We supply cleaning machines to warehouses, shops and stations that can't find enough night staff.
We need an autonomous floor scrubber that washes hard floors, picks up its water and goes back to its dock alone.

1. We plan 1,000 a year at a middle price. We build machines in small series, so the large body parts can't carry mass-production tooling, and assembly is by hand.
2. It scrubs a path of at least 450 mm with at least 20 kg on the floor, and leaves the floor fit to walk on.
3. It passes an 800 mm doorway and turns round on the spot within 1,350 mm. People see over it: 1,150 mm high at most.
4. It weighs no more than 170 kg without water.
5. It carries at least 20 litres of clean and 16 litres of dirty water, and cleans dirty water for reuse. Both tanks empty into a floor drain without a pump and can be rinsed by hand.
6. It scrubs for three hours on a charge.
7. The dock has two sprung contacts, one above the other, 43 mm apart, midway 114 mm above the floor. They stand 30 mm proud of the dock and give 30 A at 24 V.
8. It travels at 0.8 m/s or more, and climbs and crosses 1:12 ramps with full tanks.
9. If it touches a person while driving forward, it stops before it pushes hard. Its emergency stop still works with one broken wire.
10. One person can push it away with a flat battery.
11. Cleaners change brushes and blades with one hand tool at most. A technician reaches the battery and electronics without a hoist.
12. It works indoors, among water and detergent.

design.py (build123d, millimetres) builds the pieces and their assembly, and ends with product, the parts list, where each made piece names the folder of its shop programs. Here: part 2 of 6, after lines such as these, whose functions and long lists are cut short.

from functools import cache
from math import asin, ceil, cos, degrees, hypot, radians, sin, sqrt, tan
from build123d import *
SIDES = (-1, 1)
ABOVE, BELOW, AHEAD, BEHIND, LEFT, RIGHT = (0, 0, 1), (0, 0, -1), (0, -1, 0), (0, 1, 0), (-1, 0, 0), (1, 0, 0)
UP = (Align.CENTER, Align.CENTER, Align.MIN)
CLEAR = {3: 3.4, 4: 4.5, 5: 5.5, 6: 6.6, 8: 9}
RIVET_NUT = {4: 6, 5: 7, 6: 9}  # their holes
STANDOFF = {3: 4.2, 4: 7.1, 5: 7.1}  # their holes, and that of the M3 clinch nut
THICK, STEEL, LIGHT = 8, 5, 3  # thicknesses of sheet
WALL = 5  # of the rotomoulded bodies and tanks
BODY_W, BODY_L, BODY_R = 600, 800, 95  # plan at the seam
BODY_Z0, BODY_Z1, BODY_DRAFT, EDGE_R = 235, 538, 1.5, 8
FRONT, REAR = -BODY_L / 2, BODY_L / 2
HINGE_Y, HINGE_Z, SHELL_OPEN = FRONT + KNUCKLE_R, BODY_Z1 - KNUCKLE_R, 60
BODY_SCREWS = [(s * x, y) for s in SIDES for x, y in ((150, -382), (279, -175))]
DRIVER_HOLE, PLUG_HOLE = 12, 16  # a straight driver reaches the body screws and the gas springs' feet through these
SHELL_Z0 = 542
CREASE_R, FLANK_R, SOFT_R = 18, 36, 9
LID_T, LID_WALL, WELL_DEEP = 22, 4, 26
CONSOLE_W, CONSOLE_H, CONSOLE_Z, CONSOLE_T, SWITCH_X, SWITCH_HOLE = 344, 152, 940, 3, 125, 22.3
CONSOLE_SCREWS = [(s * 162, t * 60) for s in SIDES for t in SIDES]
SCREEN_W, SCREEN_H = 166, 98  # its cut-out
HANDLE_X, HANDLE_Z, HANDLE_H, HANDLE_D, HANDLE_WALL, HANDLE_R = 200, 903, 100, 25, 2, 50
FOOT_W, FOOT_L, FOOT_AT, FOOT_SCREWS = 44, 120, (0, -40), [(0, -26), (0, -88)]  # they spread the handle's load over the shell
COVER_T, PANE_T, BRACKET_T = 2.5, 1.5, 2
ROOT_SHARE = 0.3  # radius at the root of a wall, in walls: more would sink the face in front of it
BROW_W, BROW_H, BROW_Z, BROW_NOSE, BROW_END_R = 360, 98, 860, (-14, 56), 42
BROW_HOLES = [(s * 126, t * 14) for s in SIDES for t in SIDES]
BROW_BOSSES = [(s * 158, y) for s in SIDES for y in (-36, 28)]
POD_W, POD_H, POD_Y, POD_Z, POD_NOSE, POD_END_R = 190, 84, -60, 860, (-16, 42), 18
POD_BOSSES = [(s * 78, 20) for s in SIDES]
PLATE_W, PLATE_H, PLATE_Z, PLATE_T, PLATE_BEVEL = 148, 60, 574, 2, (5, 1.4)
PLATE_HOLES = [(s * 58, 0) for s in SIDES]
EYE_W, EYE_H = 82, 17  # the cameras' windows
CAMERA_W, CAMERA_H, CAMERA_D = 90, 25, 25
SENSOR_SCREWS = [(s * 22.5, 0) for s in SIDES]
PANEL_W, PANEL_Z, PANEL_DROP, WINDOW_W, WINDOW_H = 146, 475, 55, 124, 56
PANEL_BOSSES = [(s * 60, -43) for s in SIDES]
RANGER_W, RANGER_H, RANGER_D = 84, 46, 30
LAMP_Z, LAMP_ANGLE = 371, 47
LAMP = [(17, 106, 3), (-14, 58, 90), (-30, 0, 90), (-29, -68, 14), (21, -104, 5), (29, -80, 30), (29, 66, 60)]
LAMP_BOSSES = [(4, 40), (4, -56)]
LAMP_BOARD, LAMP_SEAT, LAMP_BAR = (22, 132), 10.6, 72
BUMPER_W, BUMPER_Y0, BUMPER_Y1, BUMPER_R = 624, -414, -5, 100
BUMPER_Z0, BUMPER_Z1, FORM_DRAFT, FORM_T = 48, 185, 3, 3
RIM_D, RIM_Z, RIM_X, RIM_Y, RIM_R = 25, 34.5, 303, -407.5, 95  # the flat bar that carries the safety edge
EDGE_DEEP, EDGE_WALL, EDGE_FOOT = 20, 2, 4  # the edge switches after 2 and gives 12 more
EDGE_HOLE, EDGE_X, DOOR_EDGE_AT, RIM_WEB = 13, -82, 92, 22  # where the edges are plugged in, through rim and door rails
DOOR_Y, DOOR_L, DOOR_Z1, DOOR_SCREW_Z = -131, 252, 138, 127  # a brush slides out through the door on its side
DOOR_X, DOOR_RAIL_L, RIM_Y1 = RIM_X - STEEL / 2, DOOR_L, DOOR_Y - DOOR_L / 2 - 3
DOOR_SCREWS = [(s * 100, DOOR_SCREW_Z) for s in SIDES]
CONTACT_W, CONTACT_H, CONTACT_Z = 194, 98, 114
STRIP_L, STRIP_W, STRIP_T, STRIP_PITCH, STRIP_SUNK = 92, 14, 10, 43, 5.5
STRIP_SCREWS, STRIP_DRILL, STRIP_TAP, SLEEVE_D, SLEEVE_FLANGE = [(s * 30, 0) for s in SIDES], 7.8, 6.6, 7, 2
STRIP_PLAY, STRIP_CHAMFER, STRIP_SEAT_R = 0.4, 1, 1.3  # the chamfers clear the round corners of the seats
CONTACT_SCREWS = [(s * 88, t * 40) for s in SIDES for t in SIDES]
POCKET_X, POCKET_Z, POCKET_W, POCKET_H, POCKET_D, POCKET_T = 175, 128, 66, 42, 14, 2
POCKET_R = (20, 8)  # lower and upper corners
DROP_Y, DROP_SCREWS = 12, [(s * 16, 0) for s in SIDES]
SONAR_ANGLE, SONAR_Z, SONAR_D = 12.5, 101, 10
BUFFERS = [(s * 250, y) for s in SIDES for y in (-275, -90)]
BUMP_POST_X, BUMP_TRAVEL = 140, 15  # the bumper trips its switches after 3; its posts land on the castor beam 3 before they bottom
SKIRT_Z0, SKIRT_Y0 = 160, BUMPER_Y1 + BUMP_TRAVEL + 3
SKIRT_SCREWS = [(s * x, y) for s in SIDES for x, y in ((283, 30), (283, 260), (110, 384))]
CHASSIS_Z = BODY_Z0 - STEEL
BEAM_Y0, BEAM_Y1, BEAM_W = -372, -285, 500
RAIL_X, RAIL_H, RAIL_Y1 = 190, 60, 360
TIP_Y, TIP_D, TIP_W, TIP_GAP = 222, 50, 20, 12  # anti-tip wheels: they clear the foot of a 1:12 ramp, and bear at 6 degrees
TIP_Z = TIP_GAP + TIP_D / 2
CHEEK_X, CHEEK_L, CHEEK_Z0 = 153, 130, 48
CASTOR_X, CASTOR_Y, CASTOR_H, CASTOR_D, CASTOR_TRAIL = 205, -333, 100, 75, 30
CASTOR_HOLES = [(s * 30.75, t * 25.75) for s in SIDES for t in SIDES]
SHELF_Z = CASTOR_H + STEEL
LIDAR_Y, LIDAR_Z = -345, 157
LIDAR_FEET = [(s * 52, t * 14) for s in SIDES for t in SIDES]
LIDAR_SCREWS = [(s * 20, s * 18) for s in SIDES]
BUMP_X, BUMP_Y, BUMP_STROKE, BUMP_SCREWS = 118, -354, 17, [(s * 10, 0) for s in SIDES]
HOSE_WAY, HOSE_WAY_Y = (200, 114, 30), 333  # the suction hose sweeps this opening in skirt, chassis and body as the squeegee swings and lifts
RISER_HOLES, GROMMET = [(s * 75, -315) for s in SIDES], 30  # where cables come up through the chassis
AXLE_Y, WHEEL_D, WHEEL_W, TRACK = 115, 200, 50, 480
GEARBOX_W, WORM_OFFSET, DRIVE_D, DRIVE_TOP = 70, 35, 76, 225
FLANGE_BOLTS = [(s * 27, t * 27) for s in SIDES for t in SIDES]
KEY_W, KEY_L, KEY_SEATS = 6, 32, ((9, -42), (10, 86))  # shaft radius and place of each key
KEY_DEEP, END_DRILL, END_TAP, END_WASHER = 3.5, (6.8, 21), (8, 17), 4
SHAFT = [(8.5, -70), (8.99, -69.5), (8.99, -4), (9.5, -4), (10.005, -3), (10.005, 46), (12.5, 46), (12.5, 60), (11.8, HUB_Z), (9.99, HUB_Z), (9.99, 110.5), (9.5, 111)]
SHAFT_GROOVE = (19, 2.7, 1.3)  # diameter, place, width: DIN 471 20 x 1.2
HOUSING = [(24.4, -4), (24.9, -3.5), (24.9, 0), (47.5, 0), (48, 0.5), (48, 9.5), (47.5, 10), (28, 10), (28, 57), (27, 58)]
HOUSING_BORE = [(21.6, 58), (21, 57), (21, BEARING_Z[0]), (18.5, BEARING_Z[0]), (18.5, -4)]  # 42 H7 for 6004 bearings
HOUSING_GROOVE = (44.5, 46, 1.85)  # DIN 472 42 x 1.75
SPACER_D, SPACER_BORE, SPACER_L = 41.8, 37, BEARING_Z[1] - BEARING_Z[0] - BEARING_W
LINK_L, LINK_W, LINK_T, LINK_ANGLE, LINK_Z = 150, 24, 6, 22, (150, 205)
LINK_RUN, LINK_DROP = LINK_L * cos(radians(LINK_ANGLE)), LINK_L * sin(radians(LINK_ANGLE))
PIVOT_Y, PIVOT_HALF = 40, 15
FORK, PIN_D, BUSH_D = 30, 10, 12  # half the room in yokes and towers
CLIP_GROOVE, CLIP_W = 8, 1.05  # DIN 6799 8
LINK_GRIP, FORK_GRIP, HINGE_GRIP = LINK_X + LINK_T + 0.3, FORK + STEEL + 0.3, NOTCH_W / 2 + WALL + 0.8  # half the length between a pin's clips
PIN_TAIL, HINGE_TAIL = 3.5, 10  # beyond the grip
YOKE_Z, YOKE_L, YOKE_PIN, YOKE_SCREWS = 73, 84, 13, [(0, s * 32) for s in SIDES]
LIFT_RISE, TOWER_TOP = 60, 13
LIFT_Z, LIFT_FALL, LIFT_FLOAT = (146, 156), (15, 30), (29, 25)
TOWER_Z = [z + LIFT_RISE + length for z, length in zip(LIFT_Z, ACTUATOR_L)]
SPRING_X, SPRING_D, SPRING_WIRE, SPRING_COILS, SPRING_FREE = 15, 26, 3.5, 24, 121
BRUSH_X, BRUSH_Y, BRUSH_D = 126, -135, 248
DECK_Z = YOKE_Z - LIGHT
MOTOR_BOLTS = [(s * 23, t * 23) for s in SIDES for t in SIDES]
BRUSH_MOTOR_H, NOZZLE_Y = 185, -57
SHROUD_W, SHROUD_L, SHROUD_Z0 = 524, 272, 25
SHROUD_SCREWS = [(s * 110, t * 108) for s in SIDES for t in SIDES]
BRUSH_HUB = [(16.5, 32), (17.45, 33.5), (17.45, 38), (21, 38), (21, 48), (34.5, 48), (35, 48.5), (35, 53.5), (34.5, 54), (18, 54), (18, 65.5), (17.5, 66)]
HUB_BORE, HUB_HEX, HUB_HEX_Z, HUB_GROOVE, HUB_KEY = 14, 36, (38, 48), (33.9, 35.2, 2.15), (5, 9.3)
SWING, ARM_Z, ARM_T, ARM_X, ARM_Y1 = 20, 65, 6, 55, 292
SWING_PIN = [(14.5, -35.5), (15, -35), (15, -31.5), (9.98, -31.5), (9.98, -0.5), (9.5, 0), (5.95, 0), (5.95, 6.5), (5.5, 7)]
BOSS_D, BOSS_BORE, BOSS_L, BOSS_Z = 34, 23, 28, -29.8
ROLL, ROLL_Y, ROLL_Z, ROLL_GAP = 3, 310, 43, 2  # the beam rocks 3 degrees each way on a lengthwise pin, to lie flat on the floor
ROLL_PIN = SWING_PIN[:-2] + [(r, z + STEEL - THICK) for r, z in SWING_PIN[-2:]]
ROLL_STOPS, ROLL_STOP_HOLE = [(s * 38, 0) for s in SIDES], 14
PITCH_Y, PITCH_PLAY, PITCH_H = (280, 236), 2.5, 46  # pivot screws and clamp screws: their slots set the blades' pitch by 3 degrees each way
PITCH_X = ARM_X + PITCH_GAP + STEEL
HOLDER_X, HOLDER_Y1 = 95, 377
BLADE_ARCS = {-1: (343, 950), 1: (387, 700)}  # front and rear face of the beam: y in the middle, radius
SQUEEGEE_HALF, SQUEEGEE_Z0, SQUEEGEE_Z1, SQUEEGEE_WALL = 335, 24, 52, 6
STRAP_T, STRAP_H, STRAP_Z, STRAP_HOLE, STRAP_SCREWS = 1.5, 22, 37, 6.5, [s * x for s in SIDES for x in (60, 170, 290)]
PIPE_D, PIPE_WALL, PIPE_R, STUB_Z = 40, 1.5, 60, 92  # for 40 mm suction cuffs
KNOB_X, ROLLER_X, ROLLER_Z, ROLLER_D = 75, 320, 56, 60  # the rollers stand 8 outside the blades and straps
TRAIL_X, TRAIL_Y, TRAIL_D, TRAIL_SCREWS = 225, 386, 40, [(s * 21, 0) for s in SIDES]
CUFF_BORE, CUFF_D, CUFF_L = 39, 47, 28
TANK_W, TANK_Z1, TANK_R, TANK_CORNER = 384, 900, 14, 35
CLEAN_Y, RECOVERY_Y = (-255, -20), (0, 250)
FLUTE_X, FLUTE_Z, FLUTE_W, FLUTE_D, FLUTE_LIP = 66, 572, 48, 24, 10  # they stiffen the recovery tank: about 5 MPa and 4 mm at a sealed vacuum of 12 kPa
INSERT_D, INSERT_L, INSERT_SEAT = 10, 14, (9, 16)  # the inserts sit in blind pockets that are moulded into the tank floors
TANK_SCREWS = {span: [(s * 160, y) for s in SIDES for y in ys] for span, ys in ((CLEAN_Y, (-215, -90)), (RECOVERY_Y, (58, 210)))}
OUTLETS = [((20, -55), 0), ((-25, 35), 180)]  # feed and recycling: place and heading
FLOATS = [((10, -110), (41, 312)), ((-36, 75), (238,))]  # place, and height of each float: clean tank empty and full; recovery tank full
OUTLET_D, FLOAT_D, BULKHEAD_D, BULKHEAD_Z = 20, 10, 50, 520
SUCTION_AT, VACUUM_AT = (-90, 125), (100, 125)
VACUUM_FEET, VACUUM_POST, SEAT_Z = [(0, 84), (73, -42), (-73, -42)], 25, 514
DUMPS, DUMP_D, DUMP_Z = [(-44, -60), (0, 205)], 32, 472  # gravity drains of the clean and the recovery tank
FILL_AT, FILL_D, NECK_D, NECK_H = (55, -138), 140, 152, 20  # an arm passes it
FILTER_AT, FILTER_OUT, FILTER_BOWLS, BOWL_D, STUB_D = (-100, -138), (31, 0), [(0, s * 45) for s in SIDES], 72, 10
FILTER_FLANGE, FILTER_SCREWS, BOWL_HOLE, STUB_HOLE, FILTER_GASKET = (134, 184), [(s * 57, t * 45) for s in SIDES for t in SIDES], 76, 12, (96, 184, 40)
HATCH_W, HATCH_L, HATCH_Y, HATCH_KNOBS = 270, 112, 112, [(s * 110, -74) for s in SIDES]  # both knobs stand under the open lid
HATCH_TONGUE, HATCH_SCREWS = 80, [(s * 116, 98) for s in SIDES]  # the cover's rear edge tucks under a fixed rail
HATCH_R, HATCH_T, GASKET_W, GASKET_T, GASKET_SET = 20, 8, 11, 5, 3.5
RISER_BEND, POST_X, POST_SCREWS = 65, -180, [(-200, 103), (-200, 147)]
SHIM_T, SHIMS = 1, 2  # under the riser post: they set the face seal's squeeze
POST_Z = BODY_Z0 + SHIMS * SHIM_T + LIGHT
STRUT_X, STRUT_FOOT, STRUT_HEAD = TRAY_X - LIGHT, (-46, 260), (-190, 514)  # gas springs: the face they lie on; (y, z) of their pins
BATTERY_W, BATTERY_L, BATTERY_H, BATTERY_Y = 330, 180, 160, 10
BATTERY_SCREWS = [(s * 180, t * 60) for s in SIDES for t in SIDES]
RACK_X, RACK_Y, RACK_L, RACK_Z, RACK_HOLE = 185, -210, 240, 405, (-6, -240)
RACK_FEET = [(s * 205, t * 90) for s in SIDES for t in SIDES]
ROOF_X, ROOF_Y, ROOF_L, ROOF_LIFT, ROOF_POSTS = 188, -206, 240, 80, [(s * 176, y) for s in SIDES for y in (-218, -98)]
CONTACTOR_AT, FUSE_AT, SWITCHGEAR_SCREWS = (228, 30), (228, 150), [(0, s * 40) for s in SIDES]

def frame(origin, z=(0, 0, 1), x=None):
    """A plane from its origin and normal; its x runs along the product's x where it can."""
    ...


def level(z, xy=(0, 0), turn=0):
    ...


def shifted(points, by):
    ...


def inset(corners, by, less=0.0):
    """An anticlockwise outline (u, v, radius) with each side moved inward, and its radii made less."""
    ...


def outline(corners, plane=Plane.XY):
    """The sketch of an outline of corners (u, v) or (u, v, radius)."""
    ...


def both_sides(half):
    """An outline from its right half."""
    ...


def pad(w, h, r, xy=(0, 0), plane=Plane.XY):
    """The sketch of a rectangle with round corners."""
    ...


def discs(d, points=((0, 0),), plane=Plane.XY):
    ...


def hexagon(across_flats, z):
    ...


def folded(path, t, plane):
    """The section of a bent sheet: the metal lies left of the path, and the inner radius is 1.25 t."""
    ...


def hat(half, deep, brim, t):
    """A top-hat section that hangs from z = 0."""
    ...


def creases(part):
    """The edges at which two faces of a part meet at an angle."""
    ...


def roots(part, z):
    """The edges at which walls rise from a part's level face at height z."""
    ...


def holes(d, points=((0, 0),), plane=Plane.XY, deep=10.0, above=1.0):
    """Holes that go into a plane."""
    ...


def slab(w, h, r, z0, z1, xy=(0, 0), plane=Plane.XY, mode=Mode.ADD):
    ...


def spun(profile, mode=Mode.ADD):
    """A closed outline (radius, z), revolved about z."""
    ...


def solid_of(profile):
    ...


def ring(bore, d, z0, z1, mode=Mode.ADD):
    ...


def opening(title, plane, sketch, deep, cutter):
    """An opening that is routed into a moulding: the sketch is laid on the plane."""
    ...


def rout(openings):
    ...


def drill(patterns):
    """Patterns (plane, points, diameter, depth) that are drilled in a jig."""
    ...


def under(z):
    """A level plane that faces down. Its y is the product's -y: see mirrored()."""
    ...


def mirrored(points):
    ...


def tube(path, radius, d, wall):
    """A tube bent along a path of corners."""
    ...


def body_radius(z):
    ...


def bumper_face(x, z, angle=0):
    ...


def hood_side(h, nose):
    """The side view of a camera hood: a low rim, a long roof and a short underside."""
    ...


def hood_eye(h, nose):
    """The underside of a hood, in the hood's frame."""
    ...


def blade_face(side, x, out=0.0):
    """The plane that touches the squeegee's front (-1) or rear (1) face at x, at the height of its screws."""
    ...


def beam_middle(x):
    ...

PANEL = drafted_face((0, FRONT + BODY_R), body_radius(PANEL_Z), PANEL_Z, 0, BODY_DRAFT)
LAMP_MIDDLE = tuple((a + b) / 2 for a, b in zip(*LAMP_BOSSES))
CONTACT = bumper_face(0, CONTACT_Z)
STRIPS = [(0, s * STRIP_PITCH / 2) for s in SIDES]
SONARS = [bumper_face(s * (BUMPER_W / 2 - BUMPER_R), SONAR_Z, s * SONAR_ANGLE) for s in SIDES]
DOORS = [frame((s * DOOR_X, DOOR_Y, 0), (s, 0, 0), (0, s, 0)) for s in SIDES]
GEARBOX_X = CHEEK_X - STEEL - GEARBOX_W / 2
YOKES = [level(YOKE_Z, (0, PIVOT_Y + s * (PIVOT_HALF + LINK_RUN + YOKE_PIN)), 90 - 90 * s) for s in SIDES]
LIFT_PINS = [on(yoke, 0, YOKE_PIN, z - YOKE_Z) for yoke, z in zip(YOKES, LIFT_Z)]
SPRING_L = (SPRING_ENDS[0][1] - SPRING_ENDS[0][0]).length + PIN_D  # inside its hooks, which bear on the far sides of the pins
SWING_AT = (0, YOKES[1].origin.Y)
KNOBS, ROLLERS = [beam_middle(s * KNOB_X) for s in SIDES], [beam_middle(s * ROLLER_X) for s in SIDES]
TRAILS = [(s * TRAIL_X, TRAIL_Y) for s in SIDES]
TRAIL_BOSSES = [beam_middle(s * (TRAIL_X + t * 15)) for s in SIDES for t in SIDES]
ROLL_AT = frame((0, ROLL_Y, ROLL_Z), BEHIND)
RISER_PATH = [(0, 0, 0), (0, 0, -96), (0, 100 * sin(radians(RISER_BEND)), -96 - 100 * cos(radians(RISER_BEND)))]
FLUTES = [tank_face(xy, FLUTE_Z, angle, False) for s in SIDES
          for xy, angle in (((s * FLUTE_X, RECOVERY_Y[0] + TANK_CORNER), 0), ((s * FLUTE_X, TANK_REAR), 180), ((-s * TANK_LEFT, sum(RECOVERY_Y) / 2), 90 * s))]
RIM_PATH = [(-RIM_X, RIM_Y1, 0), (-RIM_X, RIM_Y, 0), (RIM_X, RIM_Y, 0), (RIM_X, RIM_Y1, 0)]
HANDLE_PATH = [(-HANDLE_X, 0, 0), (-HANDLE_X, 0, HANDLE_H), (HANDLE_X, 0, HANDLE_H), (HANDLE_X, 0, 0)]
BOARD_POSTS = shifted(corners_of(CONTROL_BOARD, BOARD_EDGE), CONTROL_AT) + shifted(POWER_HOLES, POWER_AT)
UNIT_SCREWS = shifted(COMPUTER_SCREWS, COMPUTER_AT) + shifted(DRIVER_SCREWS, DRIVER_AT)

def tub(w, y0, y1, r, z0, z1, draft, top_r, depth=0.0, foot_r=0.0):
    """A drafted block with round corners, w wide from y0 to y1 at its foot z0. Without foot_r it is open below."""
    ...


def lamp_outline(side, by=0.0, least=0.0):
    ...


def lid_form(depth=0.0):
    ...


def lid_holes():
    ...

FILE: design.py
def make_lid():
    with BuildPart() as lid:
        add(lid_form())
        add(lid_form(LID_WALL), mode=Mode.SUBTRACT)
        drill(lid_holes())
    return lid.part


@cache
def tank_form(span, depth=0.0):
    with BuildPart() as form:
        add(tub(TANK_W, *span, TANK_CORNER, SHELL_Z0, TANK_Z1, BODY_DRAFT, TANK_R, depth, TANK_R))
        if span == RECOVERY_Y:
            with Locations(*FLUTES):
                add(flute(depth), mode=Mode.SUBTRACT)
            fillet(creases(form.part), FLUTE_LIP - depth)
        with Locations(*[(x, y, SHELL_Z0) for x, y in TANK_SCREWS[span]]):
            add(insert_seat(depth), mode=Mode.SUBTRACT)
    return form.part


def flute(depth):
    """An upright groove that runs out through the tank's top."""
    high = TANK_Z1 - SHELL_Z0
    with BuildPart() as room:
        with Locations((0, high / 2)):
            Box(FLUTE_W + 2 * depth, high + 2 * depth, 2 * (FLUTE_D + depth))
        fillet(room.edges(), FLUTE_LIP + 2 + depth)
    return room.part


def insert_seat(depth):
    """An insert's pocket, and the wall that closes over it."""
    d, deep = INSERT_SEAT
    with BuildPart() as seat:
        spun(solid_of([(d / 2 + depth, 0), (d / 2 + depth, deep + depth, 1 + 0.8 * depth)]))
    return seat.part


def tank_openings(span):
    top, floor = level(TANK_Z1 + 1), under(SHELL_Z0 - 1)
    drain = opening("drain", floor, discs(DUMP_D + 1, mirrored([DUMPS[span == RECOVERY_Y]])), 8, 12)
    if span == CLEAN_Y:
        return [opening("filler", top, discs(FILL_D + 6, [FILL_AT]), 8, 12), opening("filter bowls", top, discs(BOWL_HOLE, shifted(FILTER_BOWLS, FILTER_AT)), 8, 12), drain]
    return [opening("hatch", top, pad(HATCH_W, HATCH_L, HATCH_R, (0, HATCH_Y)), 8, 12),
            opening("pipe holes", floor, discs(BULKHEAD_D + 1, mirrored([SUCTION_AT, VACUUM_AT])), 8, 12), drain]


def tank_holes(span):
    inside = lambda items: mirrored([xy for xy, _ in items if span[0] < xy[1] < span[1]])
    floor, lid_screws = under(SHELL_Z0), shifted(FILTER_SCREWS, FILTER_AT) if span == CLEAN_Y else shifted(HATCH_KNOBS + HATCH_SCREWS, (0, HATCH_Y))
    patterns = [(floor, inside(OUTLETS), OUTLET_D + 0.5), (floor, inside(FLOATS), FLOAT_D + 0.5), (level(TANK_Z1), lid_screws, RIVET_NUT[6])]
    if span == CLEAN_Y:
        patterns.append((level(TANK_Z1, FILTER_AT), [FILTER_OUT], STUB_HOLE))
    return [(*p, WALL + 1) for p in patterns]


def make_tank(span):  # up to their floats they hold 24 litres clean and 18 recovered
    with BuildPart() as tank:
        add(tank_form(span))
        add(tank_form(span, WALL), mode=Mode.SUBTRACT)
        rout(tank_openings(span))
        drill(tank_holes(span))
    return tank.part


def make_clean_tank():
    return make_tank(CLEAN_Y)


def make_recovery_tank():
    return make_tank(RECOVERY_Y)


# ---------------------------------------------------------------- vacuum-formed covers; "below" carries a form on down for its tool


def cover_form(w, y0, y1, r, z0, z1, depth, below):
    more = below * tan(radians(FORM_DRAFT))
    return tub(w + 2 * more, y0 - more, y1 + more, r + more, z0 - below, z1, FORM_DRAFT, SOFT_R, depth)


def bumper_form(depth=0.0, below=0.0):
    return cover_form(BUMPER_W, BUMPER_Y0, BUMPER_Y1 + 110, BUMPER_R, BUMPER_Z0, BUMPER_Z1, depth, below)


def pocket_plan(grow=0.0):
    w, h = POCKET_W / 2 + grow, POCKET_H / 2 + grow
    return outline(both_sides([(w, -h, POCKET_R[0] + grow), (w, h, POCKET_R[1] + grow)]))


def bumper_openings():
    ahead = frame((0, BUMPER_Y0 - 1, 0), (0, -1, 0))
    lidar, cables, beam = (y - BUMP_TRAVEL for y in (LIDAR_Y - 28, RISER_HOLES[0][1] - 16, BEAM_Y1 - 9))
    shelf = both_sides([(34, lidar, 8), (34, cables, 8), (100, cables, 8), (100, beam, 8), (RAIL_X + 16, beam, 8), (RAIL_X + 16, BUMPER_Y1 + 20, 8)])
    return [opening("shelf", level(BUMPER_Z1 + 1), outline(shelf), 6, 12),
            opening("contact opening", ahead, pad(STRIP_L + 14, STRIP_PITCH + STRIP_W + 14, 7, (0, CONTACT_Z)), 12, 12),
            *[opening("pocket", ahead, pocket_plan().moved(Location((s * POCKET_X, POCKET_Z))), 12, 12) for s in SIDES],
            *[opening("door opening", under(BUMPER_Z0 - 1), pad(36, DOOR_L + 26, 11, (s * (BUMPER_W / 2 - 4), -DOOR_Y - 10)), DOOR_Z1 + 3 - BUMPER_Z0, 20) for s in SIDES]]


def bumper_holes():
    return [(level(BUMPER_Z1), BUFFERS, CLEAR[8], FORM_T + 1), (level(BUMPER_Z1), BODY_SCREWS, DRIVER_HOLE, FORM_T + 1),
            (CONTACT, CONTACT_SCREWS, CLEAR[4], FORM_T + 1), *[(p, [(0, 0)], SONAR_D, FORM_T + 1) for p in SONARS]]


def make_bumper():
    with BuildPart() as bumper:
        add(bumper_form())
        add(bumper_form(FORM_T), mode=Mode.SUBTRACT)
        split(bisect_by=Plane.XZ.offset(-BUMPER_Y1))
        rout(bumper_openings())
        drill(bumper_holes())
    return bumper.part


def skirt_form(depth=0.0, below=0.0):
    return cover_form(BUMPER_W - 4, SKIRT_Y0 - 110, REAR + 10, BUMPER_R + 5, SKIRT_Z0, CHASSIS_Z, depth, below)


def skirt_openings():
    return [opening("middle", level(CHASSIS_Z + 1), outline(both_sides([(270, SKIRT_Y0 - 20, 8), (270, 372, 70)])), 6, 12),
            opening("hose way", level(CHASSIS_Z + 1), pad(*HOSE_WAY, (0, HOSE_WAY_Y)), 6, 12)]


def skirt_holes():
    return [(level(CHASSIS_Z), SKIRT_SCREWS, CLEAR[6], FORM_T + 1)]


def make_rear_skirt():
    with BuildPart() as skirt:
        add(skirt_form())
        add(skirt_form(FORM_T), mode=Mode.SUBTRACT)
        split(bisect_by=Plane.XZ.offset(-SKIRT_Y0), keep=Keep.BOTTOM)
        rout(skirt_openings())
        drill(skirt_holes())
    return skirt.part


def shroud_form(depth=0.0, below=0.0):
    return cover_form(SHROUD_W, -SHROUD_L / 2, SHROUD_L / 2, SHROUD_L / 2 - 1, SHROUD_Z0 - DECK_Z, 0, depth, below)


def shroud_openings():
    return [opening("middle", level(1), pad(400, 170, 60), 6, 12)]


def shroud_holes():
    return [(Plane.XY, SHROUD_SCREWS, CLEAR[5], FORM_T + 1)]


def make_splash_shroud():
    with BuildPart() as shroud:
        add(shroud_form())
        add(shroud_form(FORM_T), mode=Mode.SUBTRACT)
        rout(shroud_openings())
        drill(shroud_holes())
    return shroud.part


# ---------------------------------------------------------------- injection-moulded covers and their windows


def bosses(points, z, d, hole, within, room):
    """Drafted screw bosses that rise from z into a wall, cored as far as the room under that wall."""
    with BuildPart() as cores:
        with Locations(*[(x, y, z) for x, y in points]):
            Cone(hole / 2, hole / 2 - 0.3, 35, align=UP)
        add(room, mode=Mode.INTERSECT)
    with BuildPart() as posts:
        with Locations(*[(x, y, z) for x, y in points]):
            Cone(d / 2, d / 2 + 0.5, 35, align=UP)
        add(within, mode=Mode.INTERSECT)
        add(cores.part, mode=Mode.SUBTRACT)
    return posts.part


def hood_form(w, h, nose, end_r, depth=0.0):
    plan = both_sides([(w / 2 + 0.8, -12, 0), (w / 2 - 4, nose[1] + 4, end_r)])
    with BuildPart() as form:
        extrude(outline(inset(hood_side(h, nose), depth, depth), Plane.YZ), w, both=True)
        extrude(outline(inset(plan, depth, depth), Plane.XZ), h, both=True, mode=Mode.INTERSECT)
        fillet([e for e in creases(form.part) if e.center().Z > depth - 11], 5 - depth)
    return form.part


def eye_room(eye):
    """A hood's window, drafted for the slide that draws out downward."""
    with BuildPart() as room:
        loft([pad(EYE_W + grow, EYE_H + grow, EYE_W, plane=eye).moved(Location((0, -25 * grow, 0))) for grow in (-0.2, 3.2)])
    return room.part


def make_hood(w, h, nose, end_r, posts, screws=()):
    form, eye = lambda depth: hood_form(w, h, nose, end_r, depth), hood_eye(h, nose)
    with BuildPart() as hood:
        add(form(0))
        add(form(COVER_T), mode=Mode.SUBTRACT)
        split(bisect_by=Plane.XY)
        add(bosses(posts, 0, 7, 2.8, form(COVER_T / 2), form(COVER_T)))
        add(eye_room(eye), mode=Mode.SUBTRACT)
        if screws:
            holes(CLEAR[3], screws, eye, COVER_T + 0.5)
    return hood.part


def make_brow():
    return make_hood(BROW_W, BROW_H, BROW_NOSE, BROW_END_R, BROW_BOSSES, BROW_HOLES)


def make_side_pod():
    return make_hood(POD_W, POD_H, POD_NOSE, POD_END_R, POD_BOSSES, PLATE_HOLES)


def panel_form(out, w):
    """The body's front and knuckle, grown by out, in the central panel's frame."""
    _, y, z = PANEL.to_local_coords(Vector(0, HINGE_Y, HINGE_Z))
    with BuildPart() as form:
        extrude(outline([(-150, out), (-150, -80), (y - z + out, -80), (y - z + out, out, out - z)], Plane.YZ), w / 2, both=True)
    return form.part


def make_central_panel():
    with BuildPart() as panel:
        add(panel_form(COVER_T, 200))
        add(panel_form(0, 200), mode=Mode.SUBTRACT)
        extrude(pad(PANEL_W + 0.6, 150, 4, (0, 75 - PANEL_DROP), level(-13)), 20, taper=1.5, mode=Mode.INTERSECT)
        slab(WINDOW_W, WINDOW_H, 3, -1, COVER_T + 1, mode=Mode.SUBTRACT)
        extrude(discs(9, PANEL_BOSSES), WALL - 0.2, dir=(0, 0, -1), taper=1)
        holes(5, PANEL_BOSSES, deep=WALL, above=0)  # for M4 heat-set inserts
    return panel.part


def lamp_form(out):
    """The body's corner, grown by out, in a lamp's frame."""
    r, lean = body_radius(LAMP_Z), 150 * tan(radians(BODY_DRAFT))
    with BuildPart() as form:
        with Locations(Rotation(BODY_DRAFT - 90, 0, 0) * Location((0, r, 0))):
            Cone(r + out + lean, r + out - lean, 300)
    return form.part


def make_right_lens():
    with BuildPart() as rim:  # locates it in the opening
        extrude(outline(lamp_outline(1, 4.4, 4.3), level(-20)), 25)
        extrude(outline(lamp_outline(1, 5.9, 2.8), level(-20)), 25, mode=Mode.SUBTRACT)
        add(lamp_form(1), mode=Mode.INTERSECT)
        add(lamp_form(-2), mode=Mode.SUBTRACT)
    with BuildPart() as lens:
        extrude(outline(LAMP, level(-20)), 25)
        add(lamp_form(COVER_T), mode=Mode.INTERSECT)
        add(lamp_form(0), mode=Mode.SUBTRACT)
        add(rim.part)
        add(bosses(LAMP_BOSSES, -LAMP_SEAT, 7, 2.9, lamp_form(1), lamp_form(0)))
    return lens.part


def make_left_lens():
    with BuildPart() as lens:
        mirror(make_right_lens(), Plane.YZ)
    return lens.part


def strip_seat(xy, depth=0.0):
    """The drafted seat of a charging strip, grown by a depth into its wall."""
    grow = STRIP_PLAY + depth
    with BuildPart() as seat:
        extrude(pad(STRIP_L + 2 * grow, STRIP_W + 2 * grow, STRIP_SEAT_R + depth, xy, level(-STRIP_SUNK - depth)), STRIP_SUNK + depth + COVER_T, taper=-1)
        fillet(seat.edges().group_by(Axis.Z)[0], COVER_T / 2 + depth)
    return seat.part


def make_contact_panel():  # the strips mate with the dock's contacts, 43 apart
    with BuildPart() as panel:
        slab(CONTACT_W, CONTACT_H, 3, 0, COVER_T)
        add([strip_seat(xy, COVER_T) for xy in STRIPS])
        fillet(roots(panel.part, 0), ROOT_SHARE * COVER_T)
        for xy in STRIPS:
            add(strip_seat(xy), mode=Mode.SUBTRACT)
            holes(SLEEVE_D + 0.4, shifted(STRIP_SCREWS, xy))
        holes(CLEAR[4], CONTACT_SCREWS, level(COVER_T))
    return panel.part


def make_charging_strip():
    with BuildPart() as strip:
        Box(STRIP_L, STRIP_W, STRIP_T, align=UP)
        chamfer(strip.edges().group_by(Axis.Z)[0], STRIP_CHAMFER)
        holes(3.3, STRIP_SCREWS, under(0), STRIP_DRILL)
        holes(4, STRIP_SCREWS, under(0), STRIP_TAP)
    return strip.part


def pocket_room(depth=0.0):
    """The drafted hollow of a sensor pocket, grown by a depth into its wall."""
    with BuildPart() as room:
        extrude(pocket_plan(depth), POCKET_D + depth, dir=(0, 0, -1), taper=2)
        fillet(room.edges().group_by(Axis.Z)[0], POCKET_T / 2 + depth)
    return room.part


def make_sensor_pocket():
    with BuildPart() as pocket:
        extrude(pocket_plan(4), POCKET_T, dir=(0, 0, -1))
        slab(POCKET_W - 26, POCKET_H + 16, 4, -POCKET_T, 0)
        add(pocket_room(POCKET_T))
        fillet(roots(pocket.part, -POCKET_T), ROOT_SHARE * POCKET_T)
        add(pocket_room(), mode=Mode.SUBTRACT)
        holes(CLEAR[3], shifted(DROP_SCREWS, (0, DROP_Y)), level(-POCKET_D))
        holes(8, [(0, DROP_Y)], level(-POCKET_D))
    return pocket.part


def make_camera_pane():
    with BuildPart() as pane:
        slab(EYE_W + 7, EYE_H + 7, 8, -PANE_T, 0)
    return pane.part


def make_ranger_pane():
    with BuildPart() as pane:
        slab(WINDOW_W + 8, WINDOW_H + 7, 5, -PANE_T, 0)
    return pane.part


def camera_plate_blank():
    with BuildPart() as plate:
        slab(PLATE_W, PLATE_H, 3, 0, PLATE_T)
        slab(EYE_W, EYE_H, EYE_H / 2, 0, PLATE_T, mode=Mode.SUBTRACT)
        holes(CLEAR[3], PLATE_HOLES, level(PLATE_T))
    return plate.part


def make_camera_plate():
    (wide, deep), top = PLATE_BEVEL, PLATE_H / 2
    with BuildPart() as plate:
        add(camera_plate_blank())
        extrude(outline([(top - wide, PLATE_T), (top, PLATE_T - deep), (top, PLATE_T)], Plane.YZ), PLATE_W, both=True, mode=Mode.SUBTRACT)
    return plate.part


def make_console():
    with BuildPart() as console:
        slab(CONSOLE_W, CONSOLE_H, 14, 0, CONSOLE_T)
        slab(SCREEN_W, SCREEN_H, 3, 0, CONSOLE_T, mode=Mode.SUBTRACT)
        holes(SWITCH_HOLE, [(s * SWITCH_X, 0) for s in SIDES], level(CONSOLE_T))  # IEC 60947-5-1 panel holes
        holes(CLEAR[5], CONSOLE_SCREWS, level(CONSOLE_T))
    return console.part


def along_rim(section, short=0.0, mode=Mode.ADD):
    """A section (out from the bar's middle, up), swept round the rim."""
    path = [(x, min(y, RIM_Y1 - short), z) for x, y, z in RIM_PATH]
    with BuildLine(mode=Mode.PRIVATE) as line:
        FilletPolyline(*path, radius=RIM_R)
    sweep(outline(section, frame(path[0], BEHIND, LEFT)), line.wire(), mode=mode)


def make_rim():
    with BuildPart() as rim:
        along_rim(both_sides([(STEEL / 2, -RIM_D / 2), (STEEL / 2, RIM_D / 2)]))
        holes(EDGE_HOLE, plane=frame((EDGE_X, RIM_Y - STEEL / 2, 0), AHEAD))
    return rim.part


def make_rim_web():  # it stiffens the rim between its posts
    with BuildPart() as web:
        Box(2 * BUMP_POST_X - STEEL, RIM_WEB, STEEL, align=(Align.CENTER, Align.MIN, Align.MIN))
    return web.part


def edge_section(back, wall=0.0, foot=0.0):
    """The safety edge's D, or the hollow in it."""
    half, nose = RIM_D / 2 - wall, back + EDGE_DEEP - wall
    return [(back + foot, -half), (nose, -half, half - 0.5), (nose, half, half - 0.5), (back + foot, half)]


def make_safety_edge():
    with BuildPart() as edge:
        along_rim(edge_section(STEEL / 2))
        along_rim(edge_section(STEEL / 2, EDGE_WALL, EDGE_FOOT), EDGE_WALL, Mode.SUBTRACT)
    return edge.part


def make_door_safety_edge():
    with BuildPart() as edge:
        section = frame((0, 0, 0), LEFT, ABOVE)
        extrude(outline(edge_section(0), section), DOOR_RAIL_L / 2, both=True)
        extrude(outline(edge_section(0, EDGE_WALL, EDGE_FOOT), section), DOOR_RAIL_L / 2 - EDGE_WALL, both=True, mode=Mode.SUBTRACT)
    return edge.part


def make_door_rail():
    with BuildPart() as rail:
        Box(DOOR_RAIL_L, RIM_D, STEEL, align=UP)
        holes(EDGE_HOLE, [(-DOOR_EDGE_AT, 0)], level(STEEL))
    return rail.part


def make_deck_door():  # its lower edge stands on its rail
    foot = RIM_Z + RIM_D / 2
    with BuildPart() as door:
        slab(DOOR_L, DOOR_Z1 - foot, 5, 0, LIGHT, (0, (DOOR_Z1 + foot) / 2))
        holes(CLEAR[5], DOOR_SCREWS, level(LIGHT))
    return door.part


def make_handle_foot():  # welded on its upper side only
    with BuildPart() as foot:
        slab(FOOT_W, FOOT_L, 14, 0, STEEL, FOOT_AT)
        holes(HANDLE_D + 0.3, plane=level(STEEL))
        holes(CLEAR[6], FOOT_SCREWS, level(STEEL))
    return foot.part


def make_handle_backing():
    with BuildPart() as plate:
        slab(FOOT_W, FOOT_L, 14, 0, ARM_T, FOOT_AT)
        holes(6, FOOT_SCREWS, level(ARM_T))
    return plate.part


def make_handle():
    with BuildPart() as handle:
        tube(HANDLE_PATH, HANDLE_R, HANDLE_D, HANDLE_WALL)
    return handle.part


# ---------------------------------------------------------------- brackets behind the skin


def make_sensor_bracket(half, deep, brim, y0, y1, screws, screw_hole):
    with BuildPart() as bracket:
        extrude(hat(half, deep, brim, BRACKET_T).moved(Location((0, y0, 0))), y1 - y0, dir=(0, 1, 0))
        holes(screw_hole, screws)
        holes(CLEAR[3], SENSOR_SCREWS, level(-deep))
        slab(18, 12, 3, -deep - BRACKET_T, -deep, mode=Mode.SUBTRACT)  # for the USB plug
    return bracket.part


def make_camera_bracket():
    return make_sensor_bracket(CAMERA_W / 2 + 3, CAMERA_D + 2, 64, -11, 11, PLATE_HOLES, STANDOFF[3])


def make_brow_bracket():
    return make_sensor_bracket(CAMERA_W / 2 + 3, CAMERA_D + 2, 132, -19, 19, BROW_HOLES, STANDOFF[3])


def make_ranger_bracket():
    return make_sensor_bracket(RANGER_W / 2 + 3, RANGER_D, 80, -51, 24, PANEL_BOSSES, CLEAR[4])


def make_lamp_bar():
    with BuildPart() as bar:
        slab(LAMP_BAR, 10, 2, -BRACKET_T, 0)
        holes(3.8, [(LAMP_MIDDLE[0], 0)])
    return bar.part


def make_lidar_bracket():
    with BuildPart() as bracket:
        extrude(hat(34, LIDAR_Z - SHELF_Z - LIGHT, 62, LIGHT), 25, both=True)
        holes(CLEAR[5], LIDAR_FEET)
        holes(CLEAR[3], mirrored(LIDAR_SCREWS), level(SHELF_Z + LIGHT - LIDAR_Z))
    return bracket.part


def make_right_hanger():
    """It hangs on two buffers; its leg carries the rim, and its lip the door."""
    top, foot, lip, y0, y1 = BUMPER_Z1 - FORM_T, RIM_Z - 8, DOOR_SCREW_Z - 11, RIM_Y1 - 48, BUMPER_Y1 - 12
    with BuildPart() as hanger:
        extrude(folded([(DOOR_X, 0), (DOOR_X, top), (BUFFERS[-1][0] - 18, top)], STEEL, Plane.XZ), BODY_L / 2, both=True)
        side = [(y0, top + 1), (y0, foot, 4), (RIM_Y1, foot, 4), (RIM_Y1, lip, 10), (y1, lip, 4), (y1, top + 1)]
        extrude(outline(side, Plane.YZ), BODY_W, both=True, mode=Mode.INTERSECT)
        holes(CLEAR[8], BUFFERS[2:], level(top))
        holes(DRIVER_HOLE, BODY_SCREWS[3:], level(top))
        holes(5, DOOR_SCREWS, DOORS[1])
    return hanger.part


def make_bumper_post():
    """It backs rim and cover; once the bumper's travel is used up, a blow goes through it into the castor beam."""
    face = lambda z: (bumper_face(0, z).origin.Y + FORM_T + 0.3, z)
    foot, back, heel = RIM_Z - RIM_D / 2, RIM_Y + STEEL / 2, BEAM_Y0 - BUMP_TRAVEL
    with BuildPart() as post:
        side = [(back, foot), (back + RIM_WEB + 6, foot, 4), (heel, CASTOR_H - 10), (heel, SHELF_Z + 3, 2), (heel - 8, SHELF_Z + 3, 2), (heel - 14, CASTOR_H - 2, 4),
                face(CASTOR_H - 2), face(BUMPER_Z0 + 10), (back, BUMPER_Z0 + 4)]
        extrude(outline(side), STEEL / 2, both=True)
    return post.part


def make_left_hanger():
    with BuildPart() as hanger:
        mirror(make_right_hanger(), Plane.YZ)
    return hanger.part

# ---------------------------------------------------------------- welded chassis


def make_chassis_plate():
    top = level(STEEL)
    with BuildPart() as plate:
        slab(BODY_W + 4, BODY_L + 4, BODY_R + 2, 0, STEEL)
        for s, pin in zip(SIDES, LIFT_PINS):
            slab(104, 136, 25, 0, STEEL, (s * BRUSH_X, BRUSH_Y - 17), mode=Mode.SUBTRACT)  # brush motors and water
            slab(42, 58, 10, 0, STEEL, (0, pin.Y), mode=Mode.SUBTRACT)  # actuators
        slab(*HOSE_WAY, 0, STEEL, (0, HOSE_WAY_Y), mode=Mode.SUBTRACT)  # suction hose
        holes(DRIVE_D + 8, [(s * GEARBOX_X, AXLE_Y + WORM_OFFSET) for s in SIDES], top)
        holes(GROMMET, RISER_HOLES, top)
        holes(CLEAR[8], BUFFERS, top)
        holes(CLEAR[6], BODY_SCREWS + SKIRT_SCREWS, top)
        holes(5, POST_SCREWS + shifted(BATTERY_SCREWS, (0, BATTERY_Y)) + shifted(RACK_FEET, (0, RACK_Y)), top)
        holes(5, shifted(SWITCHGEAR_SCREWS, CONTACTOR_AT) + shifted(SWITCHGEAR_SCREWS, FUSE_AT), top)
    return plate.part


def make_castor_beam():
    high = CHASSIS_Z - CASTOR_H
    with BuildPart() as beam:
        extrude(folded([(BEAM_Y0 - BEAM_Y1, 0), (0, 0), (0, high)], STEEL, Plane.YZ), BEAM_W / 2, both=True)
        extrude(outline(both_sides([(BEAM_W / 2, 0), (BEAM_W / 2, 35), (RAIL_X + 10, 65), (RAIL_X + 10, high)]), Plane.XZ), 100, both=True, mode=Mode.INTERSECT)
        shelf = level(STEEL, (0, -BEAM_Y1))
        for s in SIDES:
            slab(30, 40, 4, -STEEL, 0, (s * BUMP_X, BUMP_Y - 14), shelf)
            holes(CLEAR[8], shifted(CASTOR_HOLES, (s * CASTOR_X, CASTOR_Y)), shelf)
            holes(4, shifted(BUMP_SCREWS, (s * BUMP_X, BUMP_Y)), shelf)
        holes(5, shifted(LIDAR_FEET, (0, LIDAR_Y)), shelf)
    return beam.part


def make_rail():
    length, (u, v) = RAIL_Y1 - BEAM_Y1, (TIP_Y - BEAM_Y1, TIP_Z - CHASSIS_Z)
    leg = [(u - 36, -RAIL_H, 8), (u - 30, v - 13, 10), (u + 14, v - 13, 10), (u + 26, -RAIL_H, 20)]  # for the anti-tip wheel
    with BuildPart() as rail:
        extrude(outline([(0, 0), (0, -RAIL_H), *leg, (length, -15, 5), (length, 0)]), STEEL / 2, both=True)
        holes(8.2, [(u, v)], level(STEEL))
    return rail.part


def make_cheek():
    with BuildPart() as cheek:
        reach, half = RAIL_X - CHEEK_X, CHEEK_L / 2 - STEEL
        extrude(folded([(reach, -half), (0, -half), (0, half), (reach, half)], STEEL, level(CHEEK_Z0 - WHEEL_D / 2)), CHASSIS_Z - CHEEK_Z0, dir=(0, 0, 1))
        holes(50.2, plane=Plane.YZ)
        holes(CLEAR[8], FLANGE_BOLTS, Plane.YZ)
    return cheek.part


def make_pivot_plate():
    with BuildPart() as plate:
        extrude(outline(both_sides([(PIVOT_HALF + 15, LINK_Z[0] - 14 - CHASSIS_Z, 12), (PIVOT_HALF + 30, 0)])), STEEL / 2, both=True)
        holes(PIN_D, [(s * PIVOT_HALF, z - CHASSIS_Z) for s in SIDES for z in LINK_Z], level(STEEL))
    return plate.part


def make_tower(k=0):
    with BuildPart() as tower:
        extrude(folded([(FORK, 20), (FORK, -30), (-FORK, -30), (-FORK, 20)], STEEL, level(TOWER_TOP)), TOWER_Z[k] + TOWER_TOP - BODY_Z0, dir=(0, 0, -1))
        holes(PIN_D, plane=Plane.YZ.offset(50), deep=100)
    return tower.part


def make_rear_tower():
    return make_tower(1)


def make_strut_lug():
    with BuildPart() as lug_plate:
        extrude(outline(both_sides([(24, BODY_Z0 - STRUT_FOOT[1]), (10, 12, 9)])), THICK, dir=(0, 0, 1))
        holes(6, plane=level(THICK))
    return lug_plate.part


def make_hinge_stay():
    """Its fork takes the gas springs' thrust from the hinge pin, so that the moulded body doesn't."""
    foot, r = BODY_Z0 - HINGE_Z, PIN_D / 2 + 0.2
    fork = [(r + 2, 8), (r, 5), (r, -r - 2, 4), (-r, -r - 2, 4), (-r, 5), (-r - 2, 8)]
    with BuildPart() as stay:
        extrude(outline([(19, foot), (50, foot), (50, -70, 40), (14, 8, 3), *fork, (-10.5, 2, 5), (-10.5, -16, 8), (19, -41, 8)]), STEEL / 2, both=True)
    return stay.part


def make_electronics_rack():  # drawn upside down
    with BuildPart() as rack:
        extrude(hat(RACK_X, RACK_Z - BODY_Z0 - LIGHT, RACK_X + 30, LIGHT), RACK_L / 2, both=True)
        holes(CLEAR[5], RACK_FEET)
        top = level(BODY_Z0 + LIGHT - RACK_Z, (0, RACK_Y))
        holes(STANDOFF[3], mirrored(BOARD_POSTS), top)
        holes(3, mirrored(UNIT_SCREWS), top)
        holes(4, mirrored(ROOF_POSTS), top)
        holes(GROMMET, mirrored([RACK_HOLE]), top)
    return rack.part


def make_rack_roof():
    """Its lips turn up at front and rear and its eaves down at the sides, so that drips run off beside the rack."""
    t, half, lip = BRACKET_T, ROOF_L / 2, 13
    with BuildPart() as roof:
        extrude(folded([(-half, lip), (-half, 0), (half, 0), (half, lip)], t, Plane.YZ), ROOF_X - 7, both=True)
        extrude(folded([(ROOF_X, t - lip), (ROOF_X, t), (-ROOF_X, t), (-ROOF_X, t - lip)], t, Plane.XZ), half - 7, both=True)
        holes(CLEAR[4], ROOF_POSTS, level(t, (0, -ROOF_Y)))
    return roof.part


def make_riser_post():
    x, y = SUCTION_AT
    with BuildPart() as post:
        extrude(folded([(36, 0), (POST_X - x, 0), (POST_X - x, POST_Z - SEAT_Z), (POST_X - x - 32, POST_Z - SEAT_Z)], LIGHT, Plane.XZ), 35, both=True)
        holes(PIPE_D + 0.3)
        holes(CLEAR[5], POST_SCREWS, level(POST_Z - SEAT_Z, (-x, -y)))
    return post.part


def make_riser_rib():
    back, foot, nose = POST_X - SUCTION_AT[0] + LIGHT, POST_Z - SEAT_Z + 5, -PIPE_D / 2 - 3
    with BuildPart() as rib:
        extrude(outline([(back, foot), (back + 22, foot, 5), (back + 22, -110, 40), (nose, -40, 10), (nose, -LIGHT), (back + 5, -LIGHT), (back, -LIGHT - 5)]), LIGHT / 2, both=True)
    return rib.part


def make_post_shim():
    with BuildPart() as shim:
        slab(28, 70, 3, 0, SHIM_T, (POST_X - 18, SUCTION_AT[1]))
        holes(CLEAR[5], POST_SCREWS, level(SHIM_T))
    return shim.part


def make_riser_pipe():
    with BuildPart() as pipe:
        tube(RISER_PATH, PIPE_R, PIPE_D, PIPE_WALL)
    return pipe.part


# ---------------------------------------------------------------- wheel drives


def end_thread(z):
    for d, deep in (END_DRILL, END_TAP):
        holes(d, plane=level(z), deep=deep)


def make_wheel_shaft():
    d, z, w = SHAFT_GROOVE
    with BuildPart() as shaft:
        spun(solid_of(SHAFT))
        ring(d, 30, z, z + w, Mode.SUBTRACT)
        end_thread(SHAFT[-1][1])
        for r, place in KEY_SEATS:  # DIN 6885 A 6 x 6
            slab(KEY_W, KEY_L, KEY_W / 2, r - KEY_DEEP, r + 1, (0, place), Plane.YZ, Mode.SUBTRACT)
    return shaft.part


def make_axle_housing():
    d, z, w = HOUSING_GROOVE
    with BuildPart() as housing:
        spun(HOUSING + HOUSING_BORE)
        ring(30, d, z, z + w, Mode.SUBTRACT)
        holes(CLEAR[8], FLANGE_BOLTS, level(10))
    return housing.part


def make_bearing_spacer():
    with BuildPart() as spacer:
        ring(SPACER_BORE, SPACER_D, 0, SPACER_L)
    return spacer.part


# ---------------------------------------------------------------- lifts and brush deck


def make_link():
    with BuildPart() as link:
        slab(LINK_L + LINK_W, LINK_W, LINK_W / 2, 0, LINK_T, (LINK_L / 2, 0))
        holes(BUSH_D, [(0, 0), (LINK_L, 0)], level(LINK_T))
    return link.part


def make_yoke_base():
    with BuildPart() as base:
        slab(2 * (FORK + STEEL) + 8, YOKE_L + 4, 4, 0, THICK)
        holes(8, YOKE_SCREWS, level(THICK))
        holes(BUSH_D, plane=level(THICK))
    return base.part


def make_yoke_side(k=0):
    top, slot = max(LINK_Z[1] - LINK_DROP + 13, LIFT_Z[k] + 11) - YOKE_Z, LIFT_FALL[k] + LIFT_FLOAT[k]
    with BuildPart() as side:
        extrude(outline(both_sides([(YOKE_L / 2, THICK), (YOKE_L / 2, 30), (26, top, 10)])), STEEL, dir=(0, 0, 1))
        holes(PIN_D, [(-YOKE_PIN, z - LINK_DROP - YOKE_Z) for z in LINK_Z], level(STEEL))
        # the actuator runs part of the way down this slot to its end switch, and the tool then floats both ways
        slab(PIN_D + 0.2, PIN_D + 0.2 + slot, PIN_D, 0, STEEL, (YOKE_PIN, LIFT_Z[k] - YOKE_Z - slot / 2), mode=Mode.SUBTRACT)
    return side.part


def make_rear_yoke_side():
    return make_yoke_side(1)


def pin_profile(grip, tail):
    r, end = PIN_D / 2 - 0.025, grip + tail
    return [(r - 0.6, -end), (r, 0.6 - end), (r, end - 0.6), (r - 0.6, end)]


def make_pin(grip, tail=PIN_TAIL):
    with BuildPart() as pin:
        spun(solid_of(pin_profile(grip, tail)))
        for s in SIDES:
            ring(CLIP_GROOVE, 2 * PIN_D, s * grip, s * (grip + CLIP_W), Mode.SUBTRACT)
    return pin.part


def make_link_pin():
    return make_pin(LINK_GRIP)


def make_actuator_pin():
    return make_pin(FORK_GRIP)


def make_hinge_pin():
    return make_pin(HINGE_GRIP, HINGE_TAIL)


def make_deck_plate():
    top = level(LIGHT)
    with BuildPart() as plate:
        slab(SHROUD_W - 26, SHROUD_L - 26, SHROUD_L, 0, LIGHT)
        for s in SIDES:
            holes(40.3, [(s * BRUSH_X, 0)], top)
            holes(CLEAR[6], shifted(MOTOR_BOLTS, (s * BRUSH_X, 0)), top)
            holes(10.5, [(s * BRUSH_X, NOZZLE_Y)], top)
        holes(CLEAR[8], shifted(YOKE_SCREWS, (0, YOKES[0].origin.Y - BRUSH_Y)), top)
        holes(CLEAR[5], SHROUD_SCREWS, top)
    return plate.part


def make_brush_hub():
    (d, z, w), (z0, z1) = HUB_GROOVE, HUB_HEX_Z
    with BuildPart() as hub:
        spun(solid_of(BRUSH_HUB))
        ring(d, 50, z, z + w, Mode.SUBTRACT)
        ring(30, 50, z0, z1, Mode.SUBTRACT)
        extrude(hexagon(HUB_HEX, z0), z1 - z0)
        holes(HUB_BORE, plane=level(70), deep=70)
        with Locations((HUB_KEY[1] / 2, 0, 0)):
            Box(HUB_KEY[1], HUB_KEY[0], 70, align=UP, mode=Mode.SUBTRACT)
    return hub.part


def make_deck_spring():  # its envelope, with the eyes of its hooks
    with BuildPart() as spring:
        ring(SPRING_D - 2 * SPRING_WIRE, SPRING_D, 0, SPRING_L)
        for z in (0, SPRING_L):
            slab(PIN_D + 1, 2 * PIN_D + 1, PIN_D, -SPRING_D, SPRING_D, (0, z), Plane.YZ, Mode.SUBTRACT)
    return spring.part


# ---------------------------------------------------------------- squeegee


def make_swing_pin(profile=SWING_PIN):
    with BuildPart() as pin:
        spun(solid_of(profile))
        end_thread(profile[-1][1])
    return pin.part


def make_roll_pivot():
    return make_swing_pin(ROLL_PIN)


def make_swing_boss():
    with BuildPart() as boss:
        ring(BOSS_BORE, BOSS_D, 0, BOSS_L)
    return boss.part


def make_swing_arm():
    nose, foot = SWING_AT[1] - 52, ROLL_Z - ARM_Z - 12
    with BuildPart() as arm:
        extrude(folded([(ARM_X, -50), (ARM_X, ARM_T), (-ARM_X, ARM_T), (-ARM_X, -50)], ARM_T, Plane.XZ), BODY_L / 2, both=True)
        extrude(outline([(nose, ARM_T + 1), (nose, foot, 12), (ARM_Y1, foot, 6), (ARM_Y1, ARM_T + 1)], Plane.YZ), BODY_W / 2, both=True, mode=Mode.INTERSECT)
        holes(BOSS_D + 0.3, [SWING_AT], level(ARM_T))
        holes(6, [(y, ROLL_Z - ARM_Z) for y in PITCH_Y], Plane.YZ.offset(ARM_X), 2 * ARM_X)
        with BuildSketch():  # the heads of the stop screws end the swing
            for s in SIDES:
                with BuildLine(mode=Mode.PRIVATE):
                    arc = CenterArc(SWING_AT, YOKE_SCREWS[1][1], 90 * s + 0.4 - SWING, 2 * SWING - 0.8)
                SlotArc(arc, 13.6)
        extrude(amount=ARM_T, dir=(0, 0, 1), mode=Mode.SUBTRACT)
    return arm.part


def make_pitch_bracket():
    """It is clamped astride the swing arm, and carries the boss of the roll pivot."""
    half, y0, y1 = PITCH_X, PITCH_Y[1] - 13, ROLL_Y - ROLL_GAP
    flank, web = Plane.YZ.offset(half), ROLL_AT.offset(-ROLL_GAP)
    with BuildPart() as bracket:
        extrude(folded([(half, y0), (half, y1), (-half, y1), (-half, y0)], STEEL, level(ROLL_Z)), PITCH_H / 2, both=True)
        fillet(bracket.edges().filter_by(Axis.X).group_by(Axis.Y)[0], 10)
        holes(BOSS_D + 0.3, plane=web)
        holes(6, ROLL_STOPS, web)
        holes(CLEAR[6], [(PITCH_Y[0], ROLL_Z)], flank, 2 * half)
        slab(CLEAR[6], CLEAR[6] + 2 * PITCH_PLAY, CLEAR[6], -2 * half, 0, (PITCH_Y[1], ROLL_Z), flank, Mode.SUBTRACT)
    return bracket.part


def make_beam_holder():
    foot = ROLL_Z - 21
    with BuildPart() as holder:
        extrude(folded([(ROLL_Y + STEEL, foot), (ROLL_Y + STEEL, ARM_Z), (HOLDER_Y1, ARM_Z)], STEEL, Plane.YZ), HOLDER_X, both=True)
        fillet(holder.edges().filter_by(Axis.Y).group_by(Axis.Z)[0] + holder.edges().filter_by(Axis.Z).group_by(Axis.Y)[-1], 8)
        holes(BUSH_D, plane=ROLL_AT.offset(STEEL))
        holes(ROLL_STOP_HOLE, ROLL_STOPS, ROLL_AT.offset(STEEL))  # the heads of the stop screws end the roll
        for w, (u, v) in ((CUFF_D + 5, beam_middle(0)), *[(CLEAR[8], xy) for xy in KNOBS]):  # open to the rear: a snagged squeegee pulls off, with its wheels
            slab(w, w + 100, w, ARM_Z, ARM_Z + STEEL, (u, v + 50), mode=Mode.SUBTRACT)
        chamfer(holder.edges().filter_by(Axis.Z).group_by(Axis.Y)[-1].filter_by(lambda e: abs(e.center().X) < KNOB_X + CLEAR[8]), 2)
    return holder.part


def make_support_bracket():  # the right one; turned over, it is the left
    (_, y0), (_, y1) = feet = TRAIL_BOSSES[2:]
    with BuildPart() as bracket:
        extrude(outline([(TRAIL_X - 30, y0 - 7, 8), (TRAIL_X + 30, y1 - 16, 8), (TRAIL_X + 30, TRAIL_Y + 14, 8), (TRAIL_X - 30, TRAIL_Y + 14, 8)]), STEEL / 2, both=True)
        holes(CLEAR[6], feet, level(STEEL))
        holes(5, shifted(TRAIL_SCREWS, TRAILS[1]), level(STEEL))
    return bracket.part


def crescent(less, half, z):
    """The plan of the beam, less a wall, out to half a width."""
    with BuildSketch(level(z)) as plan:
        Rectangle(2 * half, 2 * BODY_L)
        for side, (y, r) in BLADE_ARCS.items():
            with Locations((0, y - r)):
                Circle(r - side * less, mode=Mode.INTERSECT if side > 0 else Mode.SUBTRACT)
        fillet(plan.vertices(), 3)
    return plan.sketch


def beam_channel():
    with BuildPart() as room:
        extrude(crescent(SQUEEGEE_WALL, ROLLER_X - 18, SQUEEGEE_Z0), SQUEEGEE_Z1 - SQUEEGEE_Z0 - SQUEEGEE_WALL, taper=1.5)
        fillet(room.edges().group_by(Axis.Z)[-1], 2)
        with Locations((*beam_middle(0), SQUEEGEE_Z1 - 10)):
            Cone(15, 14, STUB_Z - SQUEEGEE_Z1 + 10, align=UP)
    return room.part


def beam_casting():
    with BuildPart() as beam:
        extrude(crescent(0, SQUEEGEE_HALF, SQUEEGEE_Z0), SQUEEGEE_Z1 - SQUEEGEE_Z0, taper=1)
        for points, d, z in (([beam_middle(0)], PIPE_D + 0.7, STUB_Z), (KNOBS, 20, ARM_Z), (TRAIL_BOSSES, 16, ARM_Z), (ROLLERS, 15, ROLLER_Z)):
            extrude(discs(d, points, level(SQUEEGEE_Z1)), z - SQUEEGEE_Z1, taper=1)
        add(beam_channel(), mode=Mode.SUBTRACT)
    return beam.part


def beam_threads():
    return [(level(ARM_Z), KNOBS, 8, 22), (level(ARM_Z), TRAIL_BOSSES, 6, 13), (level(ROLLER_Z), ROLLERS, 6, 14),
            *[(blade_face(side, x), [(0, 0)], 5, SQUEEGEE_WALL + 2) for side in SIDES for x in STRAP_SCREWS]]


def make_squeegee_beam():
    with BuildPart() as beam:
        add(beam_casting())
        drill(beam_threads())
        holes(5, ROLLERS, level(ROLLER_Z), 17)
        holes(5, TRAIL_BOSSES, level(ARM_Z), 16)
    return beam.part
